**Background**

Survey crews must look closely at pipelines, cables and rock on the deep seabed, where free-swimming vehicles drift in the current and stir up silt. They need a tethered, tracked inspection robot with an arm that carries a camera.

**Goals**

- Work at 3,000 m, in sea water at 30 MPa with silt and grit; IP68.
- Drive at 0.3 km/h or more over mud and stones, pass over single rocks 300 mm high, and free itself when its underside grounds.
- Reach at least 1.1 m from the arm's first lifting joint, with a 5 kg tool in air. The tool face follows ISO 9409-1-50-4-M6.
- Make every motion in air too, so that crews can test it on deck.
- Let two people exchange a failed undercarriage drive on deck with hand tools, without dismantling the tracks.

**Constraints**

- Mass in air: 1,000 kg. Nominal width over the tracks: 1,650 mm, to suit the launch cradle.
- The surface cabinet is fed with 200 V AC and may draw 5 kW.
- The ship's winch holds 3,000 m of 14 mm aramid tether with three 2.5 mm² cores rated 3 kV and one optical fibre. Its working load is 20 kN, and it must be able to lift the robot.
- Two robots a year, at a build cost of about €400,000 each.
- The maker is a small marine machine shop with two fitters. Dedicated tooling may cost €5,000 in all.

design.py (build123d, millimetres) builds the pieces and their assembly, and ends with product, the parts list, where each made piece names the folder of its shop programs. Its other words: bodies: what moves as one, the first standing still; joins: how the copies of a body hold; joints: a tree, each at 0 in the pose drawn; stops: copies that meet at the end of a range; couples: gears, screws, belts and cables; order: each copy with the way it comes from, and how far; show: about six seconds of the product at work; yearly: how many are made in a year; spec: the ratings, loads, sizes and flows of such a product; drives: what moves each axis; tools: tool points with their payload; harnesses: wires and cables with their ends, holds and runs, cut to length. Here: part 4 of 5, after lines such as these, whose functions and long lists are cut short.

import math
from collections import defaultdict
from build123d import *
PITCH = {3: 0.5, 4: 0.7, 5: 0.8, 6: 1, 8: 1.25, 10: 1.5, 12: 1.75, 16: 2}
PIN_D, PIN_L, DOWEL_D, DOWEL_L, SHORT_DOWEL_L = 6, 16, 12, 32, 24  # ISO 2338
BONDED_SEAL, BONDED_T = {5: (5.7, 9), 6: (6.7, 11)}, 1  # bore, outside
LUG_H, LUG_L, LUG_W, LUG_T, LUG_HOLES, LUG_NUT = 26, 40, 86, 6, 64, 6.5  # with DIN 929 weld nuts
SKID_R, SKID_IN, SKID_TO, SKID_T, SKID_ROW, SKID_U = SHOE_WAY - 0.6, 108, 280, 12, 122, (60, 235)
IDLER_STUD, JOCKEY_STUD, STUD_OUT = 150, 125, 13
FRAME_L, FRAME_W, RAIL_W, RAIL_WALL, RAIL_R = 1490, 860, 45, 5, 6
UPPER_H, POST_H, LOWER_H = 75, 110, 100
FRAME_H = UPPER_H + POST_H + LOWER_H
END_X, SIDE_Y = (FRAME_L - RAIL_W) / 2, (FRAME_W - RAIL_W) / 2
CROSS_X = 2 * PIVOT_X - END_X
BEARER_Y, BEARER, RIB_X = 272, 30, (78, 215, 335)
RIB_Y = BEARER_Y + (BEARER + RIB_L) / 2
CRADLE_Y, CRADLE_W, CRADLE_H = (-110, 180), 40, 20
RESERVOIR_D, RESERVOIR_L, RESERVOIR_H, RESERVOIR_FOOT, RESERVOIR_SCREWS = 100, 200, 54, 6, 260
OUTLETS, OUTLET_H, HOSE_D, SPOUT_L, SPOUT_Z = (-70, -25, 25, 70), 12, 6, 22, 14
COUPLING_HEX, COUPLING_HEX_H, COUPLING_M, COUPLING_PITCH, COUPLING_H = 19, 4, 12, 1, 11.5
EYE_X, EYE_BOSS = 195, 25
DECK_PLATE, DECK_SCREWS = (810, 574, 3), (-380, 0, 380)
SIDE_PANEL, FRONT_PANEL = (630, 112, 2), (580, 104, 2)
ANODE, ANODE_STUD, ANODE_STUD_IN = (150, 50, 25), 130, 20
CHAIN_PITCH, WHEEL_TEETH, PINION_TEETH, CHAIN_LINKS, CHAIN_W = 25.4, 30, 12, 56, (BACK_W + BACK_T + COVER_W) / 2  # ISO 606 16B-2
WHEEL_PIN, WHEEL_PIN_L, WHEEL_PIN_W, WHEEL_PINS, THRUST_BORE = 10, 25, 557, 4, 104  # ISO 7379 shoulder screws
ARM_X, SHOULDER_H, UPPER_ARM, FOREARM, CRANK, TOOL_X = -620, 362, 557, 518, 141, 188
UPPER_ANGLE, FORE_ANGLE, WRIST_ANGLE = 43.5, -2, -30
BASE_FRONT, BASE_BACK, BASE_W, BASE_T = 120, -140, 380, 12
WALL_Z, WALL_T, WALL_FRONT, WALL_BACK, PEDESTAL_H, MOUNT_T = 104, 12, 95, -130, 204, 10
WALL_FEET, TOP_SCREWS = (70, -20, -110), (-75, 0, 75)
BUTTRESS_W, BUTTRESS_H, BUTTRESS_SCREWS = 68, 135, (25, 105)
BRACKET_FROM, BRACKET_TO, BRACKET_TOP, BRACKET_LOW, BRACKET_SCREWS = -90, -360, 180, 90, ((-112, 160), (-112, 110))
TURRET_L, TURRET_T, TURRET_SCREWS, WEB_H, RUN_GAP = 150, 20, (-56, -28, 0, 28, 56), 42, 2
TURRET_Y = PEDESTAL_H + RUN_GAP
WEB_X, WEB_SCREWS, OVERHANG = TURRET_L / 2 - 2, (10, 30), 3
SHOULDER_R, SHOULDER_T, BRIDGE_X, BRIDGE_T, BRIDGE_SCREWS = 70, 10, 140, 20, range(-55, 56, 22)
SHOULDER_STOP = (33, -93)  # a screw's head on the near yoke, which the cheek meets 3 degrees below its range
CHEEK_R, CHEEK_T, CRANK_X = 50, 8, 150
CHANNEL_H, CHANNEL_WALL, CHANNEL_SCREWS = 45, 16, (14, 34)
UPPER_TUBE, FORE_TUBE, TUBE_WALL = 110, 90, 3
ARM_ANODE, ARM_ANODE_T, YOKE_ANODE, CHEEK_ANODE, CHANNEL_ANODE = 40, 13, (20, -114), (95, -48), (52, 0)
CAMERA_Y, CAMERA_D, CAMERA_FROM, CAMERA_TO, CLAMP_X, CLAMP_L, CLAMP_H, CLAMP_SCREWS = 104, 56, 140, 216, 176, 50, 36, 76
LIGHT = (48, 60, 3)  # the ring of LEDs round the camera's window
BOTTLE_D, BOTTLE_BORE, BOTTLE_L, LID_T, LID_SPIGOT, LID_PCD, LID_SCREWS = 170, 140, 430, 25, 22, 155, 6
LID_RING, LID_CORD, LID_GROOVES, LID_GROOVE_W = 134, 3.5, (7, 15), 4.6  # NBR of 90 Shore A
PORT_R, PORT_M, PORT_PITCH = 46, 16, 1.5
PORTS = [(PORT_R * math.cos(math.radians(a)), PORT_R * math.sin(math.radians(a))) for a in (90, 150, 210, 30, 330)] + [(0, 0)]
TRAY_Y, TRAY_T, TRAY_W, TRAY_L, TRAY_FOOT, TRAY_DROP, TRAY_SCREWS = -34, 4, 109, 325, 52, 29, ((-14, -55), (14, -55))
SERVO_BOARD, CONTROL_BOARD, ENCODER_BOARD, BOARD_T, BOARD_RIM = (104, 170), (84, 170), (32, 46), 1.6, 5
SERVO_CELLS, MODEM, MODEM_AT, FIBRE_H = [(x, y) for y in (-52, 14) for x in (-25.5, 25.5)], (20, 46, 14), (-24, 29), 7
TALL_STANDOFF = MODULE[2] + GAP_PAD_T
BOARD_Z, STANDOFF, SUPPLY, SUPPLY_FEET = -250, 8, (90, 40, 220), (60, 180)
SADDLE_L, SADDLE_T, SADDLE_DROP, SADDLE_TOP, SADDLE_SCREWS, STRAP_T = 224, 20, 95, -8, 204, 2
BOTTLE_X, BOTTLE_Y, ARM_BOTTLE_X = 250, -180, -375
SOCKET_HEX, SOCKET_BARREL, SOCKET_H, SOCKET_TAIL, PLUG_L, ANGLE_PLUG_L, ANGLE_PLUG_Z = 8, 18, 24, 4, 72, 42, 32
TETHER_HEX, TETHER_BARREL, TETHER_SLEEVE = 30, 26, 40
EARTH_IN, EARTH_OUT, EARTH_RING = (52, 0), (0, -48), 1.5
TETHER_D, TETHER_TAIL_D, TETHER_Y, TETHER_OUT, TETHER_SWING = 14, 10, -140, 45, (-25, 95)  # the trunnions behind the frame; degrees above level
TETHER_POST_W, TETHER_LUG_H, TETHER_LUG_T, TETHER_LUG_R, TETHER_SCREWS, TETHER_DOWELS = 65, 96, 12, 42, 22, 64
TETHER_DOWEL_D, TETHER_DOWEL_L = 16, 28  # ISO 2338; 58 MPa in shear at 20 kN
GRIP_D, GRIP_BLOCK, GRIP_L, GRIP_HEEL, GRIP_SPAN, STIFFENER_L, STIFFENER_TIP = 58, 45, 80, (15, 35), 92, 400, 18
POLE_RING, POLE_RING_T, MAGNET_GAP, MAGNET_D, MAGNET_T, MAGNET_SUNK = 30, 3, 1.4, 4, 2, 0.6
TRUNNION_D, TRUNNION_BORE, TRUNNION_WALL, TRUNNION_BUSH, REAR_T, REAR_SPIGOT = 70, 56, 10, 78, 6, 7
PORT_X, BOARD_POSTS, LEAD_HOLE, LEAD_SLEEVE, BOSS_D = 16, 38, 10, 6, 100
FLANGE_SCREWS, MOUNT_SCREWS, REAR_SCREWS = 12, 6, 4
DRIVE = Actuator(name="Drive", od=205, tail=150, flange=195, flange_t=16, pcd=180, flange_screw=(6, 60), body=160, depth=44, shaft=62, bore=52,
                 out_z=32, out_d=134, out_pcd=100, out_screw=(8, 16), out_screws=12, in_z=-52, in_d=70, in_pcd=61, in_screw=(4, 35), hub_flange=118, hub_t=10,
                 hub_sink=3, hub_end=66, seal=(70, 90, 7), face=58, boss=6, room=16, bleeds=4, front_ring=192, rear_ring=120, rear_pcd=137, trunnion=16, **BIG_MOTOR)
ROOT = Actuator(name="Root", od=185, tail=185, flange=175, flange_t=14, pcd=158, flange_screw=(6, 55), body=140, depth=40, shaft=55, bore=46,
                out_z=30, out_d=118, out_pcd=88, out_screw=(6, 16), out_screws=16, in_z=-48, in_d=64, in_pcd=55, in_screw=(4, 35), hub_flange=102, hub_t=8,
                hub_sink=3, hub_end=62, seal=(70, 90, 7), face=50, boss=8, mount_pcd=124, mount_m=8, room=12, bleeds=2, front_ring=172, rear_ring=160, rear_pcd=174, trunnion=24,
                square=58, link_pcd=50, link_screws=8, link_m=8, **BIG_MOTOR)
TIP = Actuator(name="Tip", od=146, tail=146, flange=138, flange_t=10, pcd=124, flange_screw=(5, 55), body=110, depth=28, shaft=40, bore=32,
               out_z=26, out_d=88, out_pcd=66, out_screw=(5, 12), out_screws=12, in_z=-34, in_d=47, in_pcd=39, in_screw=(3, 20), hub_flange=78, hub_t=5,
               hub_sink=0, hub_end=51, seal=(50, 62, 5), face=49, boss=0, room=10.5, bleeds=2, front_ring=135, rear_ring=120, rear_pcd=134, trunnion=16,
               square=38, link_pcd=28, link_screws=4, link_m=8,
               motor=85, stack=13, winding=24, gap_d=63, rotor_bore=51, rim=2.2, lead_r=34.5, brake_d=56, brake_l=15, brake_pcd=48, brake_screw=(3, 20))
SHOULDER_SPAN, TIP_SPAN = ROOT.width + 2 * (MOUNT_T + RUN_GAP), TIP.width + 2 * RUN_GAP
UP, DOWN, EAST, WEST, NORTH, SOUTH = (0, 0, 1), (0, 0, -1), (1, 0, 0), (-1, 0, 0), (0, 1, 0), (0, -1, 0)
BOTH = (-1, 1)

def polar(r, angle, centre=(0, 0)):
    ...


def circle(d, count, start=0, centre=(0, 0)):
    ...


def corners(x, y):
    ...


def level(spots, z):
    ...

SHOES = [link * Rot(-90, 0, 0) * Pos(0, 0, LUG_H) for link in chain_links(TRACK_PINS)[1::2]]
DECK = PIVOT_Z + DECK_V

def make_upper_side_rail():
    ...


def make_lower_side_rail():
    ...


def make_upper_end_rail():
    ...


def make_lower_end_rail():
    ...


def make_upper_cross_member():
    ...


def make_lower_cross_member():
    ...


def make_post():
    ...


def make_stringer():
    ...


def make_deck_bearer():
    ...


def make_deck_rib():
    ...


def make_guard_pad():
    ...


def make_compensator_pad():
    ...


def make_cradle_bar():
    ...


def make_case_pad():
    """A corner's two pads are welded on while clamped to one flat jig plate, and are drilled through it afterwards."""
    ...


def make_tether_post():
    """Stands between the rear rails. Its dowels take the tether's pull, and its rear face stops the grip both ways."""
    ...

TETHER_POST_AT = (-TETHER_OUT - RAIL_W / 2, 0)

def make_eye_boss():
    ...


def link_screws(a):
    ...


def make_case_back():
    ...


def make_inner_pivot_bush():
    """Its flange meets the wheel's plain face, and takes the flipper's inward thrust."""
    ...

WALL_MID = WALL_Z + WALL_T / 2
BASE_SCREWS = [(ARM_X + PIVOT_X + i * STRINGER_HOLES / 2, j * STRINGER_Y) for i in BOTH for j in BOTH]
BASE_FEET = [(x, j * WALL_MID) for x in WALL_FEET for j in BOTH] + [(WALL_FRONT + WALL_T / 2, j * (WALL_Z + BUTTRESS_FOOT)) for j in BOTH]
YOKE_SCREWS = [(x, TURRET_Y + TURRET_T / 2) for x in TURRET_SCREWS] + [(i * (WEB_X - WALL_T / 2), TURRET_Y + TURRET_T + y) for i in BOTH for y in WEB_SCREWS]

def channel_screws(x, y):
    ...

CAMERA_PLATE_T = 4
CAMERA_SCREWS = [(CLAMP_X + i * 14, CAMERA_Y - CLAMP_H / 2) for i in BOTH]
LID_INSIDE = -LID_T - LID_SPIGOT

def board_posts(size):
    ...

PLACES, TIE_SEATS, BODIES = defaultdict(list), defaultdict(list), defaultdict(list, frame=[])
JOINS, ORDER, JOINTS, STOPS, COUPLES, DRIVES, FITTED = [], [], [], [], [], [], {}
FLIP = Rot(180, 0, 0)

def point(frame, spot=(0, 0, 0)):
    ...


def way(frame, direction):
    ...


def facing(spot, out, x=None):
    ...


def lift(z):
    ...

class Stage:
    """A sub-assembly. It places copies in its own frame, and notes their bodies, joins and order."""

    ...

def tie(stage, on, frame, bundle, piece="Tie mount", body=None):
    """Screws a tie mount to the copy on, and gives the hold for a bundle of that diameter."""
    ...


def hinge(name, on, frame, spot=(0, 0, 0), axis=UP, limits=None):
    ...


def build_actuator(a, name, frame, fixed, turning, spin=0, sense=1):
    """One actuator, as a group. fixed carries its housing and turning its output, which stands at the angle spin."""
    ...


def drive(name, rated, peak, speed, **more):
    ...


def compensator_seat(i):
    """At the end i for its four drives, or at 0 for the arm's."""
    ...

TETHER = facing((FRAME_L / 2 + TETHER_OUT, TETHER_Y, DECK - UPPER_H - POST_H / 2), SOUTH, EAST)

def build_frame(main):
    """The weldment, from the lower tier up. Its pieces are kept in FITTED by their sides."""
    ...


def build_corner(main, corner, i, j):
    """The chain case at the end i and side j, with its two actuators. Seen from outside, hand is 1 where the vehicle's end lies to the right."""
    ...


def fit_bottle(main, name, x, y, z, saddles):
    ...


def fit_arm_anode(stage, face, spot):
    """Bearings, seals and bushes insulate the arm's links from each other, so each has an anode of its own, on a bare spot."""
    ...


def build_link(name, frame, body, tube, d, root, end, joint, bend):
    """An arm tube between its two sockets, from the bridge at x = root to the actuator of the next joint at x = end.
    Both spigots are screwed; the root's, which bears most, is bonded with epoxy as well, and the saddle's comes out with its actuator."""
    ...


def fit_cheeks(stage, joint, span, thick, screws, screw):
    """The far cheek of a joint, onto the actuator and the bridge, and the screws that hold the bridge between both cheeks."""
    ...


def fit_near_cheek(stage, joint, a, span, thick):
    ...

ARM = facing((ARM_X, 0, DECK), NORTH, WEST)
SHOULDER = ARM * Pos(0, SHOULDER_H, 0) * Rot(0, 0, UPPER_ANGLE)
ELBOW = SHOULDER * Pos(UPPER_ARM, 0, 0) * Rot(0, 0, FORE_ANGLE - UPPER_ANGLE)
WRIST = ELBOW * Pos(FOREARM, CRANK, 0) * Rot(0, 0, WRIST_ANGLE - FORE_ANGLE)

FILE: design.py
def build_arm(main):
    base = Stage("pedestal", ARM, "frame")
    base.put("Arm base", facing((0, 0, 0), NORTH, EAST))
    for k in BOTH:
        base.put("Pedestal wall", lift(k * WALL_MID - WALL_T / 2), NORTH)
        base.put("Buttress", facing((WALL_FRONT + WALL_T / 2 + k * WALL_T / 2, BASE_T, k * WALL_Z), (-k, 0, 0), (0, 0, k)), NORTH)
    base.screws("Sunk screw M6x25", [(x, 0, z) for x, z in BASE_FEET], SOUTH)
    base.screws("Cap screw M6x25", [(WALL_FRONT + WALL_T, BASE_T + y, k * WALL_MID) for y in BUTTRESS_SCREWS for k in BOTH], EAST)
    upright, clocked = ARM * facing((0, PEDESTAL_H - MOUNT_T - ROOT.face, 0), NORTH, WEST), 360 / MOUNT_SCREWS
    slew = build_actuator(ROOT, "slew", upright * Rot(0, 0, -clocked), "frame", "slew", clocked).seen_from(upright)
    slew.put("Pedestal top", lift(ROOT.face))
    slew.screws("Sunk screw M8x20", level(circle(ROOT.mount_pcd, MOUNT_SCREWS, 30), ROOT.face + MOUNT_T), UP)
    base.fit(slew, NORTH, 300)
    base.screws("Sunk screw M6x25", [(x, PEDESTAL_H, k * WALL_MID) for x in TOP_SCREWS for k in BOTH], NORTH)
    for k in BOTH:
        base.put("Bottle bracket", lift(k * (WALL_MID + WALL_T) - WALL_T / 2), (0, 0, k))
        base.screws("Cap screw M10x25", level(BRACKET_SCREWS, k * (WALL_Z + 2 * WALL_T)), (0, 0, k))
    deck = main.seen_from(ARM)
    deck.fit(base, NORTH)
    deck.screws("Cap screw M10x35", [(x, BASE_T, z) for x, z in BASE_SCREWS], NORTH)

    turret = main.seen_from(ARM, "slew")
    turret.put("Turret plate", facing((0, TURRET_Y + TURRET_T, 0), SOUTH, EAST), NORTH)
    turret.screws("Cap screw M8x30", [(x, TURRET_Y + TURRET_T, z) for x, z in link_screws(ROOT)], NORTH)
    FITTED["webs"] = [turret.copy("Turret web", facing((k * WEB_X, TURRET_Y + TURRET_T, 0), (-k, 0, 0), (0, 0, k))) for k in BOTH]
    turret.step(FITTED["webs"], NORTH)
    head = build_actuator(ROOT, "shoulder", ARM * Pos(0, SHOULDER_H, ROOT.middle) * Rot(0, 180, 0), "slew", "shoulder", -UPPER_ANGLE, -1)
    head.put("Near yoke", lift(ROOT.face))
    head.screws("Sunk screw M8x20", level(circle(ROOT.mount_pcd, MOUNT_SCREWS, 30), ROOT.face + MOUNT_T), UP)
    turret.fit(head, NORTH)
    turret.screws("Cap screw M6x20", level(YOKE_SCREWS, -ROOT.width / 2 - MOUNT_T), DOWN)
    turret.screws("Cap screw M10x16", [(SHOULDER_STOP[0], SHOULDER_H + SHOULDER_STOP[1], -ROOT.width / 2 - MOUNT_T)], DOWN)
    turret.put("Far yoke", Pos(0, SHOULDER_H, ROOT.width / 2))
    turret.screws("Cap screw M6x20", level(YOKE_SCREWS, ROOT.width / 2 + MOUNT_T), UP)
    fit_arm_anode(turret, Pos(0, SHOULDER_H, ROOT.width / 2 + MOUNT_T), YOKE_ANODE)

    upper = main.seen_from(SHOULDER, "shoulder")
    fit_near_cheek(upper, "Shoulder", ROOT, SHOULDER_SPAN, SHOULDER_T)
    upper.fit(build_link("upper arm", SHOULDER, "shoulder", "Upper arm", UPPER_TUBE, BRIDGE_X, UPPER_ARM, "elbow", FORE_ANGLE - UPPER_ANGLE), EAST)
    fit_cheeks(upper, "Shoulder", SHOULDER_SPAN, SHOULDER_T, [(BRIDGE_X - BRIDGE_T / 2, y) for y in BRIDGE_SCREWS], "Cap screw M8x25")
    fit_arm_anode(upper, lift(SHOULDER_SPAN / 2 + SHOULDER_T), CHEEK_ANODE)
    fore = main.seen_from(ELBOW, "elbow")
    fit_near_cheek(fore, "Elbow", TIP, TIP_SPAN, CHEEK_T)
    fore.fit(build_link("forearm", ELBOW * Pos(0, CRANK, 0), "elbow", "Forearm", FORE_TUBE, CRANK_X, FOREARM, "wrist", WRIST_ANGLE - FORE_ANGLE), EAST)
    fit_cheeks(fore, "Elbow", TIP_SPAN, CHEEK_T, channel_screws(CRANK_X, CRANK), "Cap screw M6x20")
    fit_arm_anode(fore, facing((CRANK_X - CHANNEL_WALL, CRANK, 0), WEST, UP), CHANNEL_ANODE)
    hand = main.seen_from(WRIST, "wrist")
    fit_near_cheek(hand, "Wrist", TIP, TIP_SPAN, CHEEK_T)
    FITTED["tool"] = hand.put("Cheek channel", facing((TOOL_X, 0, 0), WEST, UP), EAST)
    fit_cheeks(hand, "Wrist", TIP_SPAN, CHEEK_T, channel_screws(TOOL_X, 0)[:2], "Cap screw M6x20")
    fit_arm_anode(hand, facing((TOOL_X - CHANNEL_WALL, 0, 0), WEST, UP), CHANNEL_ANODE)

    eye, side = Stage("camera", WRIST, "wrist"), TIP_SPAN / 2 + CHEEK_T + CAMERA_PLATE_T
    eye.put("Camera saddle", facing((CLAMP_X, CAMERA_Y, 0), EAST, UP))
    camera = eye.copy("Camera", facing((CAMERA_FROM, CAMERA_Y, 0), EAST))
    eye.step([camera, eye.copy("Camera window", facing((CAMERA_TO - 8, CAMERA_Y, 0), EAST)), eye.copy("Camera light", facing((CAMERA_TO - LIGHT[2], CAMERA_Y, 0), EAST))], NORTH)
    eye.put("Camera cap", facing((CLAMP_X, CAMERA_Y, 0), WEST, UP), NORTH, clamp=camera)
    eye.screws("Cap screw M6x45", [(CLAMP_X, CAMERA_Y + CLAMP_H - 6.5, k * CLAMP_SCREWS / 2) for k in BOTH], NORTH)
    for k in BOTH:
        eye.put("Camera plate", lift(k * (side - CAMERA_PLATE_T / 2) - CAMERA_PLATE_T / 2), (0, 0, k))
        eye.screws("Cap screw M6x20", level(CAMERA_SCREWS, k * side), (0, 0, k))
    hand.fit(eye, NORTH)
    for k in BOTH:
        hand.screws("Cap screw M6x25", level(channel_screws(TOOL_X, 0)[2:], k * side), (0, 0, k))
    FITTED["camera"] = camera

    # The ranges are the controller's, and it couples them: shoulder + elbow stays above -80, and shoulder + elbow + wrist above -60, which keeps
    # wrist, camera and a tool of 150 x 300 more than 70 clear of the frame. It also stops arm or front flipper 50 short of the other
    hinge("slew", "frame", ARM, (0, PEDESTAL_H, 0), NORTH, (-60, 60))
    hinge("shoulder", "slew", SHOULDER, limits=(-59, 61))
    hinge("elbow", "shoulder", ELBOW, limits=(-75, 45))
    hinge("wrist", "elbow", WRIST, limits=(-90, 90))
    for joint, rating in (("slew", (294, 647, 10)), ("shoulder", (294, 647, 10)), ("elbow", (140, 280, 10)), ("wrist", (140, 280, 20))):
        drive(joint, *rating)


def fit_compensator(main, i):
    seat = main.seen_from(compensator_seat(i))
    FITTED["compensator", i] = seat.put("Compensator", side=SOUTH)
    seat.screws("Cap screw M8x16", level(circle(RESERVOIR_SCREWS, 2), RESERVOIR_FOOT), UP)


def fit_out(main):
    """Deck plate, panels and lifting eyes."""
    main.put("Deck plate", lift(DECK), path=[(0, 0, 5), (900, 0, 0)])
    main.screws("Deck screw M6x12", [(x, j * BEARER_Y, DECK + DECK_PLATE[2]) for x in DECK_SCREWS for j in BOTH], UP)
    for j in BOTH:
        main.put("Side panel", facing((0, j * FRAME_W / 2, DECK - UPPER_H - POST_H / 2), (0, j, 0), EAST), (0, j, 0), glue=FITTED["frame"]["posts"][0, j])
    main.put("Front panel", facing((-FRAME_L / 2, 0, DECK - FRAME_H + RAIL_R + FRONT_PANEL[1] / 2), WEST, NORTH), WEST, glue=FITTED["frame"]["front"])
    for x, y in corners(2 * EYE_X, 2 * SIDE_Y):
        main.step([main.copy(part, Pos(x, y, DECK)) for part in ("Eye bolt", "Lifting eye")], travel=50)


def fit_anodes(main):
    """They bridge the bays that cables drop through, so they go on after all wiring."""
    for harness in HARNESSES:
        harness.setdefault("after", main.steps[-1]["put"][-1])
    anodes, top = corners(RIB_X[1] + RIB_X[2], 2 * RIB_Y), DECK + ANODE[2]
    main.step([main.copy("Anode", Pos(x, y, DECK)) for x, y in anodes], travel=50)
    main.screws("Cap screw M6x35", [(x, y, top) for rib in RIB_X[1:] for x, y in corners(2 * rib, 2 * RIB_Y)], UP)
    main.screws("Anode stud", level(anodes, top + ANODE_STUD - ANODE_STUD_IN), UP, travel=50)
    main.screws("Anode nut", level(anodes, top), UP, travel=ANODE_STUD)


CORNERS = {"front left": (-1, -1), "front right": (-1, 1), "rear left": (1, -1), "rear right": (1, 1)}
PORT_OF = {  # what each bottle's six sockets carry
    "front": ["right flipper", "left flipper", "left track", "bus", "power", "right track"],
    "rear": ["right flipper", "bus", "power", "left flipper", "left track", "right track"],
    "arm": ["slew", "wrist", "camera", "link", "shoulder", "elbow"],
    "power": ["front power", "front bus", "rear power", "arm link", "tether", "rear bus"]}
BOTTLE_Z = DECK - FRAME_H + RAIL_R + CRADLE_H + SADDLE_DROP
MAIN = Stage("crawler", Location(), "frame", ORDER)
build_frame(MAIN)
for corner_name, signs in CORNERS.items():
    build_corner(MAIN, corner_name, *signs)
for end_sign in (*BOTH, 0):
    fit_compensator(MAIN, end_sign)
fit_bottle(MAIN, "front", -BOTTLE_X, BOTTLE_Y, BOTTLE_Z, CRADLE_Y)
fit_bottle(MAIN, "power", 0, BOTTLE_Y, BOTTLE_Z, CRADLE_Y)
fit_bottle(MAIN, "rear", BOTTLE_X, BOTTLE_Y, BOTTLE_Z, CRADLE_Y)
build_arm(MAIN)
fit_bottle(MAIN, "arm", ARM_BOTTLE_X, -BOTTLE_L / 2, DECK + BRACKET_TOP + SADDLE_DROP, [k * (WALL_MID + WALL_T) for k in BOTH])


# ================================================================ wiring
# Supply: the surface cabinet, which is left out, takes 200 V AC from the generator and sends 2400 V DC 2 A down the tether, beside one fibre.
#   3000 m of it are 48 ohm and lose 4 %. The converter in the power bottle gives 150 V 12 A to each end's servo board (two tracks and two
#   flippers at their ratings take 10.8 A), 150 V 4 A to the arm's, and 24 V 12 A to the control board, which feeds each bus cable through 5 A.
# Heat: the converter (140 W at most) is screwed to its tray; the servo modules (5 W each) hang under their board and press on theirs
#   through gap pads. Each tray lies on a heat bed.
# Drives: modules A1 to A4 of a servo board (3.5 A, 10 A peak) run the motors and lift the brakes on J1 to J4, and read their
#   encoders over RS-485 on J8 to J11. One hybrid cable reaches each actuator: the encoder's two twisted pairs have a screen of their own,
#   drained through contact 10 at the board. The camera and its light hang on J7 of the arm's board, behind 1 A.
# Fuses: each module has a fast fuse that its outlet's current limit passes 2.4 times or more, so a short takes out one axis only:
#   5 A behind the ends' 12 A, and 1.6 A behind the arm's 4 A, where an axis draws 1.1 A at its rating.
# Angles: a flipper's encoder turns 2.5 times to its once. The control board writes each turn into a ferroelectric memory, and the
#   brake holds the flipper while the power is off, so its angle is known at a restart. It is zeroed on a flat floor when a chain is fitted.
# Stop: the ENABLE core feeds every module's safe-torque-off input through a fuse and two switches in series, both read back. One opens on
#   tilt or a lost link, the other when the controller stops running. The stop button at the surface opens the tether's contactor.
#   Either way all twelve brakes close.
# Earth: the cabinet trips at 2.5 A, or when the tether's insulation falls. The earth core reaches the converter and a stud in the power
#   bottle's lid; a strap bonds that lid to the frame. Each cable's outer braid ends on its plugs' metal shells, and earths lid or actuator.
# Oil: a hose joins each actuator to one of three compensators (front, rear, arm), which keep it 50 kPa above the sea. The 12 l of oil aren't drawn
#   Each actuator is filled on the bench through its coupling, with the vacuum on a bleed port. Coupling and elbow both shut when parted, so it
#   goes onto the vehicle full; the screw on top bleeds it there, and the one below lets off water.
HARNESSES = []
POWER_CORES = [("GND", "black", 6), ("+150V", "red", 6)] * 2
ARM_POWER_CORES = [(net, tint, 4) for net, tint, _ in POWER_CORES[:2]]
BUS_CORES = [("+24V", "red", 4), ("GND", "blue", 4), ("CANH", "yellow", 0.05), ("CANL", "green", 0.05), ("ENABLE", "orange", 0.05)]
VIDEO_CORES = [("VIDEO_P", "white", 0.02), ("VIDEO_N", "brown", 0.02)]
CAMERA_CORES = [("+24V_CAM", "red", 0.65), ("GND", "blue", 0.65)] + VIDEO_CORES
ENCODER_CORES = [("+5V", "orange", 0.1), ("GND", "white", 0.1), ("A", "green", 0.05), ("B", "yellow", 0.05)]
TETHER_CORES = [("HV_PLUS", "brown", 2), ("HV_MINUS", "blue", 2), ("PE", "green-yellow", 0)]
LINK_CORES = ARM_POWER_CORES + BUS_CORES + VIDEO_CORES


def motor_cores(k="", amps=3.5):
    return [(f"U{k}", "brown", amps), (f"V{k}", "black", amps), (f"W{k}", "grey", amps), ("+24V", "red", 0.8), (f"BRAKE{k}", "blue", 0.8)]


def data_cores(k=""):
    """The last is the drain wire of their screen."""
    return [*ENCODER_CORES[:2], *[(f"{net}{k}", tint, load) for net, tint, load in ENCODER_CORES[2:]], ("GND", "violet", 0.01)]


AXIS_CORES = motor_cores() + data_cores()
HYBRID = "light grey screened subsea robot cable, hybrid of five power cores and two screened twisted pairs"
ON_DECK = lift(DECK)
WAY_OUT = {"slew": [(0, 0, -70), (-300, 0, 0)]}  # its plug and hose are reached between the front rails
WAY_OUT.update({corner + " track": [(0, -j * 120, 0), (0, 0, -200)] for corner, (_, j) in CORNERS.items()})  # through the guard's port


def deck(x, y, z):
    return point(ON_DECK, (x, y, z))


def section(amps):
    return next(mm2 for most, mm2 in ((0, 2.5), (0.2, 0.25), (4, 0.5), (8, 1), (16, 2.5)) if amps <= most)


def cable(kind, d, start, end, cores, mm2=None):
    return {"kind": kind, "d": d, "from": start, "to": end,
            "cores": [[net, str(pin), str(pin), f"{tint} {mm2 or section(amps)} mm2", amps] for pin, (net, tint, amps) in enumerate(cores, 1)]}


def wires(start, first, end, cores, mm2=None):
    """One wire a core, from pin first of start onward to pin 1 of end onward."""
    return [[net, f"{start}.{first + k}", f"{end}.{k + 1}", f"{mm2 or section(amps)} mm2 PTFE {tint}", amps] for k, (net, tint, amps) in enumerate(cores)]


def leads(on, frame, spot, out, count, d, by="lead"):
    """The wires that a unit comes with, or its solder cups, on a circle of diameter d."""
    return {"on": on, "by": by, "at": point(frame, spot), "out": way(frame, out),
            "pins": {str(k): point(frame, pin) for k, pin in enumerate(level(circle(d, count, 180, spot[:2]), spot[2]), 1)}}


def plug(piece, frame, socket, cores, body="frame", path=None):
    """Puts a plug on its socket, and gives the harness end. The wet-mate shell takes four contacts of 10 A, or ten of 5 A."""
    spot, out, travel = ((ANGLE_PLUG_L, 0, ANGLE_PLUG_Z), EAST, 20) if piece == "Angle plug" else ((0, 0, PLUG_L), UP, 70)
    shell, amps, mm2 = ("M23", 10, 2.5) if piece == "Tether plug" else ("M17", 10, 1) if len(cores) <= 4 else ("M17", 5, 0.5)
    return {"on": socket, "drawn": MAIN.put(piece, frame, way(frame, UP), travel, body, path), "by": f"{shell} {len(cores)}", "amps": amps, "mm2": mm2, "keyed": "numbered sleeves",
            "at": point(frame, spot), "out": way(frame, out)}


def bottle_plug(bottle, use, cores):
    port = PORT_OF[bottle].index(use)
    return plug("Tether plug" if use == "tether" else "Red plug" if port < 3 else "Black plug", FITTED[bottle]["frame"] * Pos(*PORTS[port], 0), FITTED[bottle]["sockets"][port], cores)


def actuator_plug(name):
    return plug("Angle plug", FITTED[name]["port"], FITTED[name]["socket"], AXIS_CORES, FITTED[name]["body"], WAY_OUT.get(name))


def oil_line(name, i, outlet, spout):
    """The two ends of an actuator's hose: an outlet of the compensator at the end i (a place in its row, or WEST or EAST), and an elbow that points toward spout."""
    unit, seat = FITTED[name], compensator_seat(i)
    elbow = facing(point(unit["frame"], (-PORT_X, 0, unit["size"].port_z)), way(unit["frame"], DOWN), spout)
    fitting = MAIN.put("Hose elbow", elbow, way(elbow, UP), 70, unit["body"], WAY_OUT.get(name))
    spot, out = ((outlet, RESERVOIR_D / 2 + OUTLET_H), NORTH) if outlet in OUTLETS else ((outlet[0] * (RESERVOIR_L / 2 + OUTLET_H), 0), outlet)
    return {name + " outlet": {"on": FITTED["compensator", i], "by": "fitting", "at": point(seat, (*spot, RESERVOIR_H)), "out": way(seat, out)},
            name + " oil": {"on": fitting, "by": "fitting", "at": point(elbow, (SPOUT_L, 0, SPOUT_Z)), "out": way(elbow, EAST)}}


def hose(name):
    return {"kind": "light grey PU hose 6x4", "d": HOSE_D, "from": name + " outlet", "to": name + " oil"}


def lay_hose(name, i, outlet, spout, length, *spots):
    HARNESSES.append({"name": name + " hose", "ends": oil_line(name, i, outlet, spout), "cables": [hose(name)],
                      "runs": [[name + " outlet", length, *[deck(*spot) for spot in spots], name + " oil"]]})


def lay_hoses():
    for corner, (i, j) in CORNERS.items():
        lay_hose(corner + " flipper", i, -i * j * OUTLETS[-1], UP, 175, (i * 622, j * 92, -72))
        lay_hose(corner + " track", i, (-i * j, 0, 0), (i, 0, 1), 305, (i * 645, j * 213, -350))


def frame_tie(member, place, bundle):
    """The frame's mounts are screwed on while it is still bare."""
    early = Stage("mounts", Location(), "frame", ORDER[:1])
    hold, at = tie(early, member, ON_DECK * place, bundle), FITTED["frame"]["steps"]
    ORDER[at:at] = early.steps[1:]
    return hold


def tube_tie(link, x, angle, bundle):
    """The angle runs from the tube's far side to its top."""
    frame, d, body = (SHOULDER, UPPER_TUBE, "shoulder") if link == "upper arm" else (ELBOW * Pos(0, CRANK, 0), FORE_TUBE, "elbow")
    return tie(MAIN, FITTED[link], frame * Rot(-angle, 0, 0) * Pos(x, 0, d / 2), bundle, link.capitalize() + " tie mount", body)


def wire_actuator(name):
    """Motor, brake and encoder each have a lead of their own, soldered to their group of the socket's cups before the rear cap goes on."""
    unit = FITTED[name]
    a, frame = unit["size"], unit["frame"]
    cores, lengths = motor_cores(amps=1.5 if a is TIP else 3.5) + ENCODER_CORES, (105, 80, 70) if a is TIP else (130, 95, 75)
    ends = {"motor": (leads(unit["stator"], frame, (-a.lead_r, 0, a.wall_low - LEAD_SLEEVE), DOWN, 3, 3), cores[:3], 180, None),
            "brake": (leads(unit["brake"], frame, (*polar(a.brake_d / 2 - 6, -60), a.brake_low), DOWN, 2, 2), cores[3:5], -60, None),
            "encoder": ({"board": unit["board"], "ref": "J1"}, cores[5:], 60, 0.14)}
    for length, (part, (end, its_cores, angle, mm2)) in zip(lengths, ends.items()):
        cups = leads(unit["socket"], frame, (*polar(3.6, angle, (PORT_X, 0)), a.port_z + TRUNNION_WALL + SOCKET_TAIL), UP, len(its_cores), 3.5, "solder")
        HARNESSES.append({"name": f"{name} {part}", "after": unit["wired_after"], "ends": {"socket": cups, part: end},
                          "runs": [["socket", length, part]], "wires": wires("socket", 1, part, its_cores, mm2)})


def socket_leads(name, use, count, side=0):
    """The solder cups of a bottle's socket; an axis has them in two groups, one on each side. The tether's are potted after soldering."""
    unit, port = FITTED[name], PORT_OF[name].index(use)
    x, y = PORTS[port]
    return leads(unit["sockets"][port], unit["frame"], (x, y + 3.4 * side, LID_INSIDE - SOCKET_TAIL), DOWN, count, 3.5 if side else 10, "solder")


def wire_bottle(name, title, ends, routes, runs, **more):
    """routes: the use of a socket, its first lead, the end that the cores go to, and the cores."""
    HARNESSES.append({"name": f"{name} {title}", "after": FITTED[name]["wired_after"], "ends": ends, "runs": [{"via": run, "cover": "sleeve" if "J5" in run else "twisted"} for run in runs],
                      "wires": [wire for route in routes for wire in wires(*route)], **more})


def header(name, ref):
    return {"board": FITTED[name]["board"], "ref": ref, "keyed": "coding pins"}


def lead_counts(routes):
    return {use: first + len(cores) - 1 for use, first, _, cores in routes}


def wire_servo_bottle(name, axes, others):
    """Motor and supply leads are tied down on the tray, and fan out from there to the board. The encoders' leads go their own way, above them."""
    unit, routes = FITTED[name], [(axis, 1, f"J{k}", motor_cores(k)) for k, axis in enumerate(axes, 1)] + others
    from_ports, to_board = (110, 105, 90, 105, 90, 80), {"J1": 115, "J2": 115, "J3": 185, "J4": 185, "J5": 90, "J6": 90, "J7": 90}
    ends = {ref: header(name, ref) for _, _, ref, _ in routes}
    runs = [[use, length, "tie"] for use, length in zip(PORT_OF[name], from_ports)] + [["tie", to_board[ref], ref] for ref in ends]
    ends.update({use: socket_leads(name, use, count, -(use in axes)) for use, count in lead_counts(routes).items()})
    wire_bottle(name, "bottle", ends, routes, runs, holds={"tie": unit["hold"]})
    for k, (axis, length) in enumerate(zip(axes, (185, 180, 255, 265)), 1):
        ref, cores = f"J{k + 7}", data_cores(k)
        wire_bottle(name, axis + " data", {axis: socket_leads(name, axis, len(cores), 1), ref: header(name, ref)}, [(axis, 1, ref, cores)], [[axis, length, ref]])


def wire_power_bottle():
    unit = FITTED["power"]
    frame, ends = unit["frame"], {f"J{k}": header("power", f"J{k}") for k in (1, 2, 3, 4)}
    front = BOARD_Z + SUPPLY[2] / 2
    for name, x, y in (("case", 39, 8), ("rear 150 V", -28, 10), ("front 150 V", 0, 28), ("arm 150 V", 30, 28), ("24 V", -28, 28)):
        ends[name] = {"on": unit["supply"], "by": "ferrule", "at": point(frame, (x, TRAY_Y + y, front)), "out": way(frame, UP), "row": way(frame, EAST), "pitch": 6.35}
    # The 2400 V come in by the converter's own potted cable, whose other end is potted in the socket's well: nothing of it is bare.
    ends["inlet"] = leads(unit["supply"], frame, (22, TRAY_Y + 10, front), UP, 2, 3.2)

    def outlet(k):
        return [(f"+24V>+24V_{k}", *BUS_CORES[0][1:]), *BUS_CORES[1:]]

    modem = (MODEM_AT[0] - 4, TRAY_Y + SUPPLY[1] + STANDOFF + BOARD_T + FIBRE_H, BOARD_Z - MODEM_AT[1] + MODEM[1] / 2)
    ends["modem"] = {"on": unit["board"], "by": "LC", "at": point(frame, modem), "out": way(frame, UP), "row": way(frame, EAST)}
    routes = [("tether", 3, "case", TETHER_CORES[2:]), ("front power", 1, "front 150 V", POWER_CORES), ("rear power", 1, "rear 150 V", POWER_CORES), ("arm link", 1, "arm 150 V", ARM_POWER_CORES),
              ("front bus", 1, "J1", outlet(1)), ("rear bus", 1, "J2", outlet(2)), ("arm link", 3, "J3", outlet(3) + VIDEO_CORES), ("24 V", 1, "J4", [("+24V", "red", 11), ("GND", "blue", 11)])]
    runs = [[start, length, end] for (start, _, end, _), length in zip(routes, (85, 110, 95, 100, 165, 185, 215, 110))] + [["tether", 208, point(frame, (modem[0], modem[1] + 3, BOARD_Z + CONTROL_BOARD[1] / 2)), "modem"]]
    ends.update({use: socket_leads("power", use, lead_counts(routes)[use]) for use in PORT_OF["power"]})
    feed = cable("orange 2x0.5 high-voltage cable, silicone cores for 10 kV DC with 1.1 walls, in a silicone jacket", 7.8, "tether", "inlet", TETHER_CORES[:2])
    wire_bottle("power", "bottle", ends, routes, runs, cables=[feed, {"kind": "yellow fibre", "d": 2, "from": "tether", "to": "modem"}])
    HARNESSES[-1]["runs"].append(["tether", 93, "inlet"])

    inside, outside = FITTED["earth"]
    ends["earth"] = {"on": inside, "by": "ring M6", "at": point(frame, (*EARTH_IN, LID_INSIDE)), "out": way(frame, WEST), "row": way(frame, DOWN)}
    HARNESSES[-1]["runs"].append(["case", 105, "earth"])
    HARNESSES[-1]["wires"].append(["PE", "case.1", "earth.1", "2.5 mm2 silicone green-yellow"])  # in a twin ferrule with the tether's core
    bar = MAIN.seen_from(Pos(BOTTLE_X / 2, CRADLE_Y[0], BOTTLE_Z - SADDLE_DROP))
    HARNESSES.append({
        "name": "earth strap",
        "ends": {"lid": {"on": outside, "by": "ring M6", "at": point(frame, (*EARTH_OUT, 0)), "out": way(frame, (0.8, -0.6, 0)), "row": way(frame, UP)},
                 "frame": {"on": bar.screws("Button screw M6x12", [(0, 0, EARTH_RING)], UP)[0], "by": "ring M6", "at": point(bar.frame), "out": list(SOUTH), "row": list(UP)}},
        "runs": [["lid", 175, "frame"]], "wires": [["PE", "lid.1", "frame.1", "6 mm2 flex green-yellow"]]})


def wire_drives(bottle, i):
    """Four cables from a servo bottle, along the top of the lower cross member, to the actuators at that end."""
    member, x, z, ends = FITTED["frame"]["low_crosses"][i], i * (CROSS_X - 4), LOWER_H - FRAME_H, {}
    feeds = {"left flipper": 285, "left track": 320, "right track": 335, "right flipper": 360}
    for axis in feeds:
        ends[axis + " feed"], ends[axis] = bottle_plug(bottle, axis, AXIS_CORES), actuator_plug(f"{bottle} {axis}")
    HARNESSES.append({
        "name": bottle + " drives", "ends": ends,
        "holds": {**{name: frame_tie(member, facing((x, y, z), UP, NORTH), d) for name, y, d in (("t1", -240, 29), ("t2", -130, 25), ("t3", -30, 16))},
                  **{side + " guard": FITTED[f"{bottle} {side} track"]["tie"] for side in ("left", "right")}},
        "runs": [*[[axis + " feed", length, deck(i * 370, -335, z + 25), "t1"] for axis, length in feeds.items()], ["t1", 110, "t2", 101, "t3", 195, "right flipper"], ["t1", 190, "left flipper"],
                 ["t2", 425, deck(i * 525, -35, -205), deck(i * 590, -120, -245), "left guard", 72.5, "left track"],
                 ["t2", 425, deck(i * 520, -20, -185), deck(i * 580, 120, -245), "right guard", 72.5, "right track"]],
        "cables": [cable(HYBRID, 12, axis + " feed", axis, AXIS_CORES) for axis in feeds]})


def wire_links():
    """Power and bus cables from the power bottle. Their spare length stands in two loops above the near edge of the deck."""
    ends, runs, cables = {}, [], []
    for name, cores, length, spots in (
            ("front power", POWER_CORES, 735, [(20, -325, 0), (-80, -325, 112), (-170, -325, 0)]),
            ("front bus", BUS_CORES, 640, [(0, -310, 0), (-75, -310, 88), (-150, -310, 0)]),
            ("arm link", LINK_CORES, 1110, [(45, -310, 0), (-75, -310, 135), (-180, -310, 0), (-240, -305, -65), (-295, -299, 0), (-310, -350, 190)]),
            ("rear power", POWER_CORES, 790, [(-35, -350, -60), (-5, -362, 10), (100, -355, 108), (185, -355, 0)]),
            ("rear bus", BUS_CORES, 670, [(10, -350, -20), (95, -340, 85), (170, -335, 0)])):
        ends[name + " feed"], ends[name] = bottle_plug("power", name, cores), bottle_plug(*name.split(), cores)
        runs.append([name + " feed", length, *[deck(*spot) for spot in spots], name])
        cables.append(cable("light grey subsea cable with twisted pairs and an earth braid", 14, name + " feed", name, cores))
    HARNESSES.append({"name": "links", "ends": ends, "runs": runs, "cables": cables})


def fit_tether_grip():
    """The grip hangs between two dowelled lugs behind the frame. It rests on its lower heel until the tether lifts it."""
    post, mount = FITTED["frame"]["anchor"], MAIN.seen_from(TETHER)
    swing = mount.seen_from(TETHER * Rot(0, 0, TETHER_SWING[0]), "tether")
    grip, stiffener = swing.copy("Tether grip"), swing.copy("Bend stiffener", facing((GRIP_L, 0, 0), EAST))
    for name, turn in (("near", Location()), ("far", FLIP)):
        side = mount.seen_from(TETHER * turn * lift(TETHER_POST_W / 2))
        JOINS.extend([dowel, post, "press"] for dowel in side.screws("Tether dowel", level(circle(TETHER_DOWELS, 2, 90, TETHER_POST_AT), TETHER_LUG_T - TETHER_DOWEL_L), UP, travel=20))
        lug = Stage(name + " tether lug", side.frame, "frame")
        lug.put("Tether bush", side=DOWN, press=lug.put("Tether lug"))
        side.fit(lug, travel=25)
        side.screws("Cap screw M10x30", level(circle(TETHER_SCREWS, 2, 90, TETHER_POST_AT), TETHER_LUG_T), UP)
        if name == "near":
            swing.step([grip, stiffener], DOWN, 25)
    travel = TETHER_SWING[1] - TETHER_SWING[0]
    hinge("tether", "frame", TETHER, limits=(0, travel))
    JOINTS[-1]["holds_by"] = "load"
    STOPS.extend({"joint": "tether", "at": at, "between": [grip, post]} for at in (0, travel))
    return swing.frame, grip, stiffener


def wire_tether():
    """The tether goes with its grip. The tail leaves along the trunnions' axis, and makes one wide turn through the rear bay."""
    frame, (swing, grip, stiffener) = FITTED["frame"], fit_tether_grip()
    HARNESSES.append({
        "name": "tether",
        "ends": {"grip": {"on": stiffener, "by": "mould", "at": point(swing, (GRIP_L + STIFFENER_L, 0, 0)), "out": way(swing, EAST)},
                 "ship": {"by": "open", "body": "tether", "at": [1750, TETHER_Y, 12], "out": list(WEST)}},
        "runs": [["grip", 755, "ship"]],
        "cables": [cable("yellow 3x2.5 aramid tether, 3 kV, with an optical core", TETHER_D, "ship", "grip", TETHER_CORES, 2.5)]})
    HARNESSES.append({
        "name": "tether tail",
        "ends": {"inlet": bottle_plug("power", "tether", TETHER_CORES), "grip": {"on": grip, "by": "mould", "at": point(swing, (0, 0, -GRIP_SPAN / 2)), "out": way(swing, DOWN)}},
        "holds": {"t1": frame_tie(frame["low_sides"][-1], facing((200, RAIL_W / 2 - SIDE_Y, -250), NORTH, EAST), TETHER_TAIL_D),
                  "t2": frame_tie(frame["low_crosses"][1], facing((CROSS_X - RAIL_W / 2, -225, -225), WEST, (0, 0.8, 0.6)), TETHER_TAIL_D)},
        "runs": [["inlet", 245, "t1", 315, "t2", 700, deck(425, -125, -140), deck(510, -15, -100), deck(660, 45, -110), deck(765, 0, -125), "grip"]],
        "cables": [cable("yellow 3x1.5 subsea torsion robot cable, 3 kV, with an optical core", TETHER_TAIL_D, "grip", "inlet", TETHER_CORES, 1.5)]})

def wire_arm():
    """The slew cable drops under the deck. The others hang in a loop in the front bay, climb the turret and follow the tubes.
    The four hoses come from the arm's own compensator, along the underside of the upper cross member."""
    member = FITTED["frame"]["crosses"][-1]
    HARNESSES.append({
        "name": "slew", "ends": {"feed": bottle_plug("arm", "slew", AXIS_CORES), "slew": actuator_plug("slew")},
        "holds": {"t1": frame_tie(member, facing((-CROSS_X, -200, -UPPER_H), DOWN, NORTH), 14)},
        "runs": [["feed", 735, deck(-330, -370, 250), deck(-265, -299, 0), deck(-370, -320, -90), "t1", 215, "slew"]],
        "cables": [cable(HYBRID, 14, "feed", "slew", AXIS_CORES)]})
    feeds = {"shoulder": 400, "elbow": 400, "wrist": 420, "camera": 330}
    ends = {"camera feed": bottle_plug("arm", "camera", CAMERA_CORES),
            "camera": plug("Camera plug", WRIST * facing((CAMERA_FROM + SOCKET_HEX, CAMERA_Y, 0), WEST), FITTED["camera"], CAMERA_CORES, "wrist")}
    for axis, outlet, spout in zip(ARM_AXES[1:], OUTLETS[1:], ((1, 0, -2), way(SHOULDER, (-1, 2, 0)), way(ELBOW, (-1, 2, 0)))):
        ends[axis + " feed"], ends[axis] = bottle_plug("arm", axis, AXIS_CORES), actuator_plug(axis)
        ends.update(oil_line(axis, 0, outlet, spout))
    ends.update(oil_line("slew", 0, OUTLETS[0], (1, 1, 0)))
    HARNESSES.append({
        "name": "arm", "ends": ends,
        "holds": {"bay": frame_tie(member, facing((-CROSS_X, -355, 0), UP, WEST), 30),
                  **{name: frame_tie(member, facing((-CROSS_X, y, -UPPER_H), DOWN, NORTH), 14) for name, y in (("oil 1", 200), ("oil 2", -50))},
                  "riser": frame_tie(member, facing((-CROSS_X - 4, -275, 0), UP, SOUTH), 13),
                  "turret": tie(MAIN, FITTED["webs"][0], ARM * facing((-WEB_X, TURRET_Y + TURRET_T + WEB_H / 2, -60), WEST, (0, 0.8, 0.6)), 33, body="slew"),
                  "drum": tie(MAIN, FITTED["shoulder"]["case"], ARM * Pos(0, SHOULDER_H, 25) * facing((-ROOT.od / 2, 0, 0), WEST, UP), 32, "Drum tie mount", "slew"),
                  "u1": tube_tie("upper arm", 310, 20, 29), "u2": tube_tie("upper arm", 415, 35, 20), "f1": tube_tie("forearm", 290, 35, 20),
                  "g1": tube_tie("upper arm", 230, 75, 6.5), "g2": tube_tie("upper arm", 415, 90, 6.5), "g3": tube_tie("forearm", 280, 90, 6.5), "g4": tube_tie("forearm", 378, 90, 6.5)},
        "runs": [*[[axis + " feed", length, deck(-385, -365, 130), "bay"] for axis, length in feeds.items()],
                 ["bay", 570, deck(-620, -320, 20), deck(-600, -220, 110), "turret", 157, "drum", 660, point(ARM, (-70, 440, 150)), point(SHOULDER, (130, 70, 150)), "u1", 108, "u2",
                  685, point(ELBOW, (-75, 145, 50)), "f1", 195, "wrist"],
                 ["turret", 355, point(ARM, (-125, 275, 40)), point(ARM, (-145, 345, 135)), "shoulder"], ["u1", 210, "elbow"],
                 *[[axis + " outlet", length, "oil 1"] for axis, length in zip(ARM_AXES, (210, 250, 300, 355))],
                 ["oil 1", 255, "slew oil"], ["oil 1", 252, "oil 2", 275, deck(-497, -150, -62), deck(-497, -205, -15), "riser"],
                 ["riser", 500, deck(-500, -300, 130), "turret"],
                 ["turret", 325, point(ARM, (-92, 245, 70)), point(ARM, (-50, 265, 130)), "shoulder oil"], ["u1", 295, "elbow oil"], ["f1", 280, "wrist oil"],
                 ["turret", 560, point(SHOULDER, (0, 140, -20)), "g1", 189, "g2", 645, point(ELBOW, (-85, 160, 0)), "g3", 100, "g4", 407, point(WRIST, (0, 135, 0)), "camera"]],
        "cables": [*[cable(HYBRID, 14, axis + " feed", axis, AXIS_CORES) for axis in ARM_AXES[1:]], *map(hose, ARM_AXES),
                   cable("light green 4x0.5 screened robot cable", 6.5, "camera feed", "camera", CAMERA_CORES)]})


ARM_AXES = ("slew", "shoulder", "elbow", "wrist")
for driven in DRIVES:
    wire_actuator(driven["joint"])
FEEDS = [("power", 1, "J5", POWER_CORES), ("bus", 1, "J6", BUS_CORES)]
wire_servo_bottle("front", ("left track", "right track", "left flipper", "right flipper"), FEEDS)
wire_servo_bottle("rear", ("left track", "right track", "left flipper", "right flipper"), FEEDS)
wire_servo_bottle("arm", ARM_AXES, [("link", 1, "J5", ARM_POWER_CORES), ("link", 3, "J6", BUS_CORES + VIDEO_CORES), ("camera", 1, "J7", CAMERA_CORES)])
wire_power_bottle()
fit_out(MAIN)
lay_hoses()
wire_drives("front", -1)
wire_drives("rear", 1)
wire_links()
wire_tether()
wire_arm()
fit_anodes(MAIN)

# ================================================================ pieces
STEEL, STAINLESS, ALUMINIUM, SHEET, ACETAL = "structural steel S355", "stainless steel 316", "aluminium 6061-T6", "aluminium 5052-H32", "acetal (POM)"
LAMINATE = "phenolic laminate"  # the marine bearing grade, filled with PTFE
YELLOW, BLACK, SLATE, GREY, WHITE = "#e6cf0a paint", "#17171a paint", "#566078 paint", "#8b8b88 paint", "white paint"
MADE = [
    (STEEL, YELLOW, ["Upper side rail", "Lower side rail", "Upper end rail", "Lower end rail", "Upper cross member", "Lower cross member", "Post", "Stringer",
                     "Deck bearer", "Deck rib", "Cradle bar", "Case pad", "Guard pad", "Compensator pad", "Eye boss", "Tether post"]),
    (STEEL, BLACK, ["Track shoe"]),
    (SHEET, YELLOW, ["Deck plate"]),
    (SHEET, WHITE, ["Side panel", "Front panel", "Camera plate"]),
    (SHEET, BLACK, ["Case hood", "Case pan"]),
    (SHEET, GREY, ["Guard cheek", "Guard end", "Guard foot"]),
    (SHEET, "aluminium", ["Bottle tray", "Track badge"]),
    (ALUMINIUM, YELLOW, ["Upper arm tube", "Forearm tube"]),
    (ALUMINIUM, BLACK, ["Case back", "Case cover", "Case pillar", "Track plate", "Idler guide", "Track spacer", "Bush carrier", "Shaft end disc", "Arm base",
                        "Pedestal wall", "Buttress", "Pedestal top", "Turret plate", "Turret web", "Near yoke", "Far yoke", "Shoulder near cheek", "Shoulder far cheek",
                        "Shoulder bridge", "Upper arm socket", "Forearm socket", "Upper arm saddle", "Forearm saddle", "Bottle saddle", "Blind lid", "Socket lid", "Tether lug"]),
    (ALUMINIUM, SLATE, ["Elbow near cheek", "Elbow far cheek", "Wrist near cheek", "Wrist far cheek", "Cheek channel"]),
    (ALUMINIUM, "aluminium", [f"{a.name} {part}" for a in (DRIVE, ROOT, TIP) for part in ("housing", "front cap", "rear cap")]
     + ["Motor neck", "Pivot boss", "Heat bed", "Bottle bracket", "Bottle tube"]),
    (STAINLESS, "stainless steel", [f"{a.name} {part}" for a in (DRIVE, ROOT, TIP) for part in ("output hub", "rotor shaft", "encoder rod")]
     + ["Bearing ring", "Flipper shaft", "Flipper wheel", "Jockey sprocket", "Track sprocket", "Jack block", "Bottle strap",
        "Pinion shaft", "Track shaft", "Jockey axle", "Idler axle"]),
    (STAINLESS, BLACK, ["Snub axle"]),
    ("alloy steel 42CrMo4", "zinc steel", ["Flipper pinion"]),
    (LAMINATE, "black plastic", ["Inner pivot bush", "Outer pivot bush", "Neck bush", "Tread wheel"]),
    (ACETAL, "black plastic", ["Pinion bush", "Inner shaft bush", "Outer shaft bush", "Trunnion bush", "Idler", "Track skid"]),
    (ACETAL, "white plastic", ["Camera saddle", "Camera cap"]),
    ("rubber NR", "#2c2c2c rubber", ["Track pad"]),
    ("FR4", "green plastic", ["Encoder board", "Servo board", "Arm servo board", "Control board"]),
]
PIECES = {name: {"folder": name.lower().replace(" ", "_"), "material": material, "finish": finish} for material, finish, names in MADE for name in names}


def threads(spots, z_from, z_to, m, male=False, pitch=None):
    return [{"male": male, "d": m, "pitch": pitch or PITCH[m], "from": [x, y, z_from], "to": [x, y, z_to]} for x, y in spots]


def buy(name, sold_as, material, finish, grams, **more):
    PIECES[name] = {"bought": sold_as, "material": material, "finish": finish, "grams": grams, **more}


AXIS = [(0, 0)]
BARREL = threads(AXIS, SOCKET_HEX, SOCKET_H, SOCKET_BARREL, True, PORT_PITCH)
for unit, rating, grams in ((DRIVE, "45 high torque, 160 to 1, 523 N m", (6800, 2000, 860)), (ROOT, "40, 160 to 1, 294 N m", (5236, 1540, 660)), (TIP, "32 high torque, 160 to 1, 178 N m", (2180, 720, 300))):
    reducer = "strain wave reducer with crossed roller bearing, nickel-plated hollow unit " + rating
    buy(unit.name + " reducer case", reducer, "alloy steel", "nickel", grams[0])
    buy(unit.name + " reducer output", reducer, "bearing steel", "bright steel", grams[1], threads=threads(circle(unit.out_pcd, unit.out_screws), unit.out_z, unit.out_z - 14, unit.out_screw[0]))
    buy(unit.name + " reducer input", reducer, "alloy steel", "bright steel", grams[2], threads=threads(circle(unit.in_pcd, 3), unit.in_z, unit.in_z + 10, unit.in_screw[0]))
for unit, torque, holding, grams in ((DRIVE, 4.3, "5 N m, 24 V 18 W", (924, 367, 780, 70, 34)), (TIP, 1.4, "1.3 N m, 24 V 8 W", (336, 120, 200, 25, 10))):
    motor = f"frameless torque motor {unit.motor} x {unit.stack}, bore {unit.rotor_bore}, {torque} N m, wound for 150 V"
    buy(f"Stator {unit.motor}x{unit.stack}", motor, "laminated silicon steel, potted copper", "copper", grams[0])
    buy(f"Rotor {unit.motor}x{unit.stack}", motor, "steel ring with neodymium magnets", "nickel", grams[1])
    brake = f"thin spring-applied brake for oil, {holding}, {unit.brake_d} x {unit.brake_l}"
    buy(f"Brake {unit.brake_d} body", brake, "steel", "zinc steel", grams[2], threads=threads(circle(BOARD_POSTS, 2, 90), unit.brake_l, unit.brake_l - 7, 3))
    buy(f"Brake {unit.brake_d} disc", brake, "steel", "blackened steel", grams[3])
    buy("Shaft seal %dx%d" % unit.seal[:2], "pressure rotary shaft seal %d x %d x %d, 500 kPa, with dust lip and stainless spring" % unit.seal, "rubber NBR", "black rubber", grams[4])
# The rotor's poles are 1.28 wide, so their field has died away long before the output's sensor on the axis.
buy("Ring magnet", "two-track nonius pole ring 30 x 14 x 3, 32 and 31 pole pairs, on a steel carrier", "steel", "blackened steel", 9)
buy("Disc magnet", f"diametrically magnetised disc magnet {MAGNET_D} x {MAGNET_T}, N35SH", "neodymium", "nickel", 0.2)
buy("Rod bush", "polymer sleeve bush 6 x 8 x 6", "acetal (POM)", "grey plastic", 0.2)
buy("Jockey bush", "flanged marine bush 30 x 35 x 26, wound glass-epoxy lined with PTFE fabric, 140 MPa, friction 0.08", "glass-epoxy with PTFE", "black plastic", 16)
buy("Tether bush", "flanged marine bush 45 x 50 x 14.5, wound glass-epoxy lined with PTFE fabric, 140 MPa, friction 0.08", "glass-epoxy with PTFE", "black plastic", 14)
for screw_m, ring in BONDED_SEAL.items():
    buy(f"Bonded seal M{screw_m}", "stainless bonded seal M%d, %g x %g x 1, self-centring, nitrile lip" % (screw_m, *ring), STAINLESS, "stainless steel", 0.4)
buy("Pad bung", "tapered rubber bung 19 to 20 x 25", "rubber EPDM", "#2c2c2c rubber", 9)
buy("Gap pad", "self-adhesive thermal gap pad 35 x 30, 3 W/mK, 1 thick as squeezed", "silicone", "grey rubber", 3)
buy("Tall standoff", "male-female hexagon standoff M3 x 15 + 5", "brass", "brass", 3.3, threads=threads(AXIS, 0, -5, 3, True) + threads(AXIS, TALL_STANDOFF, TALL_STANDOFF - 6, 3))
buy("Standoff", "male-female hexagon standoff M3 x 8 + 5", "brass", "brass", 2, threads=threads(AXIS, 0, -5, 3, True) + threads(AXIS, STANDOFF, 2, 3))
buy("Compensator", "oil compensator 0.7 l, sprung rolling diaphragm, 50 kPa, with fill coupling, relief valve and six self-closing 6 mm outlets", "acetal (POM)", "black plastic", 1900)
buy("Oil coupling", "self-sealing flat-face coupling nipple, M16x1.5 stem with face O-ring, M12x1 nose", STAINLESS, "stainless steel", 26,
    threads=threads(AXIS, 0, -TRUNNION_WALL, PORT_M, True, PORT_PITCH) + threads(AXIS, COUPLING_HEX_H, COUPLING_H, COUPLING_M, True, COUPLING_PITCH))
buy("Hose elbow", "self-sealing flat-face banjo coupler for 6 x 4 hose, hexagon socket sleeve M12x1 with O-rings", STAINLESS, "stainless steel", 45,
    threads=threads(AXIS, COUPLING_HEX_H, COUPLING_H, COUPLING_M, pitch=COUPLING_PITCH))
buy("Relief valve", "subsea relief valve with vacuum test port and face O-ring, opens at 70 kPa inside, 30 MPa outside, M16x1.5", STAINLESS, "stainless steel", 55,
    threads=threads(AXIS, 0, -PORT_M, PORT_M, True, PORT_PITCH))
STEM = threads(AXIS, 0, LID_INSIDE, PORT_M, True, PORT_PITCH)
buy("Actuator socket", "wet-mate flange socket, keyed, with face O-ring, 300 V, 30 MPa", STAINLESS, "stainless steel", 70, threads=BARREL)
buy("Bottle socket", "wet-mate bulkhead socket with solder cups, keyed, with face O-ring, 300 V, 30 MPa, M16x1.5 x 47", STAINLESS, "stainless steel", 115, threads=STEM + BARREL)
buy("Tether socket", "dry-mate electro-optical bulkhead socket with three 3 kV solder cups in a potting well and a fibre tail, face O-ring, 30 MPa, M16x1.5 x 47", STAINLESS, "stainless steel", 170,
    threads=STEM + threads(AXIS, SOCKET_HEX, SOCKET_H, TETHER_BARREL, True, PORT_PITCH))
buy("Tether plug", "dry-mate electro-optical cable plug, three 3 kV contacts and one fibre, keyed, 30 MPa", STAINLESS, "stainless steel", 220,
    threads=threads(AXIS, SOCKET_HEX + 1, SOCKET_H, TETHER_BARREL, pitch=PORT_PITCH))
for plug_name, form, colour, grams in (("Red plug", "straight", "#d02a20", 70), ("Black plug", "straight", "black", 70), ("Angle plug", "angled", "black", 60), ("Camera plug", "slim", "black", 35)):
    buy(plug_name, f"wet-mate cable plug with screening shell and locking sleeve, {form}, keyed, 300 V, 30 MPa", "acetal (POM)", colour + " plastic", grams,
        threads=threads(AXIS, SOCKET_HEX + 1, SOCKET_H, SOCKET_BARREL, pitch=PORT_PITCH))
for mount_name, foot_form in (("Tie mount", "flat"), ("Drum tie mount", "hollow"), ("Upper arm tie mount", "hollow"), ("Forearm tie mount", "hollow")):
    buy(mount_name, f"heavy-duty cable tie saddle 38 x 14 with a {foot_form} foot and two fixing holes", "PA6", "black plastic", 2.3)
buy("Strap liner", "self-adhesive neoprene strip 20 x 2, cut to length", "rubber CR", "black rubber", 14)
TERMINATION = "potted trunnion termination with side tail and 400 long bend stiffener of 60 Shore D, for a 14 mm aramid tether, 20 kN working load"
buy("Tether grip", TERMINATION, STAINLESS, "stainless steel", 3100)
buy("Bend stiffener", TERMINATION, "TPU", "#e6cf0a plastic", 600)
buy("Shoulder screw", "hexagon socket shoulder screw 8 x 12, M6, to ISO 7379", STAINLESS, "stainless steel", 12, threads=threads(AXIS, -SKID_T, -SKID_T - 11, 6, True))
buy("Wheel screw", "hexagon socket shoulder screw 10 x 25, M8, to ISO 7379", STAINLESS, "stainless steel", 30, threads=threads(AXIS, -WHEEL_PIN_L, -WHEEL_PIN_L - 13, 8, True))
# The flipper chain lies on the wheel, and so shares the flipper's anodes. It is rinsed and greased through the hood's vents after each job.
buy("Flipper chain", f"two-strand roller chain ISO 606 16B-2, {CHAIN_LINKS} pitches with a press-fit connecting link, hardened pins, bushes and rollers, zinc-flake and resin coated "
    "for sea water, packed with marine grease, 21 kN allowable load, 106 kN breaking", "alloy steel", "zinc steel", 7600)
buy("Track chain", "blackened stainless conveyor chain BS 4116, 27 kN, 34 pitches of 44.45, bent lugs with M8 weld nuts on the outer links", STAINLESS, "blackened steel", 7600,
    threads=[{**thread, "from": point(shoe, thread["from"]), "to": point(shoe, thread["to"])} for shoe in SHOES for thread in threads(circle(LUG_HOLES, 2, 90), -LUG_T, -LUG_T - LUG_NUT, 8)])
SWIVEL = "swivel lifting point M16, 1 t in every direction"
buy("Lifting eye", SWIVEL, STAINLESS, "stainless steel", 200)
buy("Eye bolt", SWIVEL, STAINLESS, "stainless steel", 90, threads=threads(AXIS, 0, -27, 16, True))
buy("Disc anode", "bolt-on zinc disc anode 50 x 20", "zinc", "zinc", 265)
buy("Arm anode", "bolt-on zinc disc anode 40 x 13", "zinc", "zinc", 108)
buy("Anode", "bolt-on zinc anode 150 x 50 x 25 with a cast-in M6 insert", "zinc", "zinc", 1300, threads=threads(AXIS, ANODE[2], 0, 6))
buy("Power supply", "potted DC converter 2400 V 4.5 kW, 97 %, cooled through its base plate, fused, with braking clamps and earth-leakage monitor; "
    "potted 10 kV inlet cable; current-limited outlets 2 x 150 V 12 A, 150 V 4 A and 24 V 12 A", "aluminium", "aluminium", 1900,
    threads=threads(corners(*SUPPLY_FEET), 0, 10, 4) + threads(board_posts(CONTROL_BOARD), SUPPLY[1], SUPPLY[1] - 7, 3))
CAMERA = "subsea camera with LED ring light, 3000 m, 24 V 15 W"
buy("Camera light", CAMERA, "glass", "white plastic", 8)
buy("Camera", CAMERA, "aluminium", BLACK, 420, threads=threads(AXIS, 0, SOCKET_HEX - SOCKET_H, SOCKET_BARREL, True, PORT_PITCH))
buy("Camera window", CAMERA, "glass", "clear", 30)
PIECES.update({"Bearing outer ring": {"bought": "BEARING 6805"}, "Bearing inner ring": {"bought": "BEARING 6805"},
               "Lid O ring": {"bought": f"ORING {LID_RING}x{LID_CORD}"}})
for piece, standard in (("Pin", f"ISO2338 {PIN_D}x{PIN_L}"), ("Case dowel", f"ISO2338 {DOWEL_D}x{DOWEL_L}"), ("Short dowel", f"ISO2338 {DOWEL_D}x{SHORT_DOWEL_L}"),
                        ("Tether dowel", f"ISO2338 {TETHER_DOWEL_D}x{TETHER_DOWEL_L}"),
                        ("Jack nut", "ISO4032 M8"), ("Lock nut", "ISO4035 M8"),
                        ("Anode stud", f"ROD M6x{ANODE_STUD}"), ("Anode nut", "ISO4032 M6"), *[(f"Jack stud M8x{stud}", f"ROD M8x{stud}") for stud in (IDLER_STUD, JOCKEY_STUD)]):
    PIECES[piece] = {"bought": standard, "material": STAINLESS, "finish": "stainless steel"}
SCREWS = {"Cap": ("ISO4762", "stainless steel"), "Sunk": ("ISO10642", "stainless steel"), "Button": ("ISO7380", "stainless steel"),
          "Bleed": ("ISO7380", "stainless steel"), "Black": ("ISO7380", "blackened steel"), "Tube": ("ISO7380", YELLOW), "Deck": ("ISO7380", YELLOW)}
for piece in PLACES:
    kind, _, size = piece.partition(" screw ")
    if size:
        PIECES[piece] = {"bought": f"{SCREWS[kind][0]} {size}", "material": STAINLESS, "finish": SCREWS[kind][1]}
    elif piece.startswith("O ring"):
        PIECES[piece] = {"bought": "ORING " + piece.split()[-1]}


def copies(name, shape):
    return [place * shape for place in PLACES[name]]


def flippers(front, rear):
    """Joint values that raise the flippers by these angles."""
    return {corner + " flipper": -i * j * (front if i < 0 else rear) for corner, (i, j) in CORNERS.items()}


def crawl(angle):
    return {corner + " track": -j * angle for corner, (_, j) in CORNERS.items()}


if __name__ == "__main__":
    assembly = Compound(children=[
        *copies("Lower side rail", make_lower_side_rail()),  # Lower side rail
        *copies("Lower end rail", make_lower_end_rail()),  # Lower end rail
        *copies("Lower cross member", make_lower_cross_member()),  # Lower cross member
        *copies("Cradle bar", make_cradle_bar()),  # Cradle bar
        *copies("Compensator pad", make_compensator_pad()),  # Compensator pad
        *copies("Guard pad", make_guard_pad()),  # Guard pad
        *copies("Post", make_post()),  # Post
        *copies("Upper side rail", make_upper_side_rail()),  # Upper side rail
        *copies("Upper end rail", make_upper_end_rail()),  # Upper end rail
        *copies("Upper cross member", make_upper_cross_member()),  # Upper cross member
        *copies("Deck bearer", make_deck_bearer()),  # Deck bearer
        *copies("Stringer", make_stringer()),  # Stringer
        *copies("Eye boss", make_eye_boss()),  # Eye boss
        *copies("Tether post", make_tether_post()),  # Tether post
        *copies("Deck rib", make_deck_rib()),  # Deck rib
        *copies("Case pad", make_case_pad()),  # Case pad
        *copies("Case back", make_case_back()),  # Case back
        *copies("Inner pivot bush", make_inner_pivot_bush()),  # Inner pivot bush
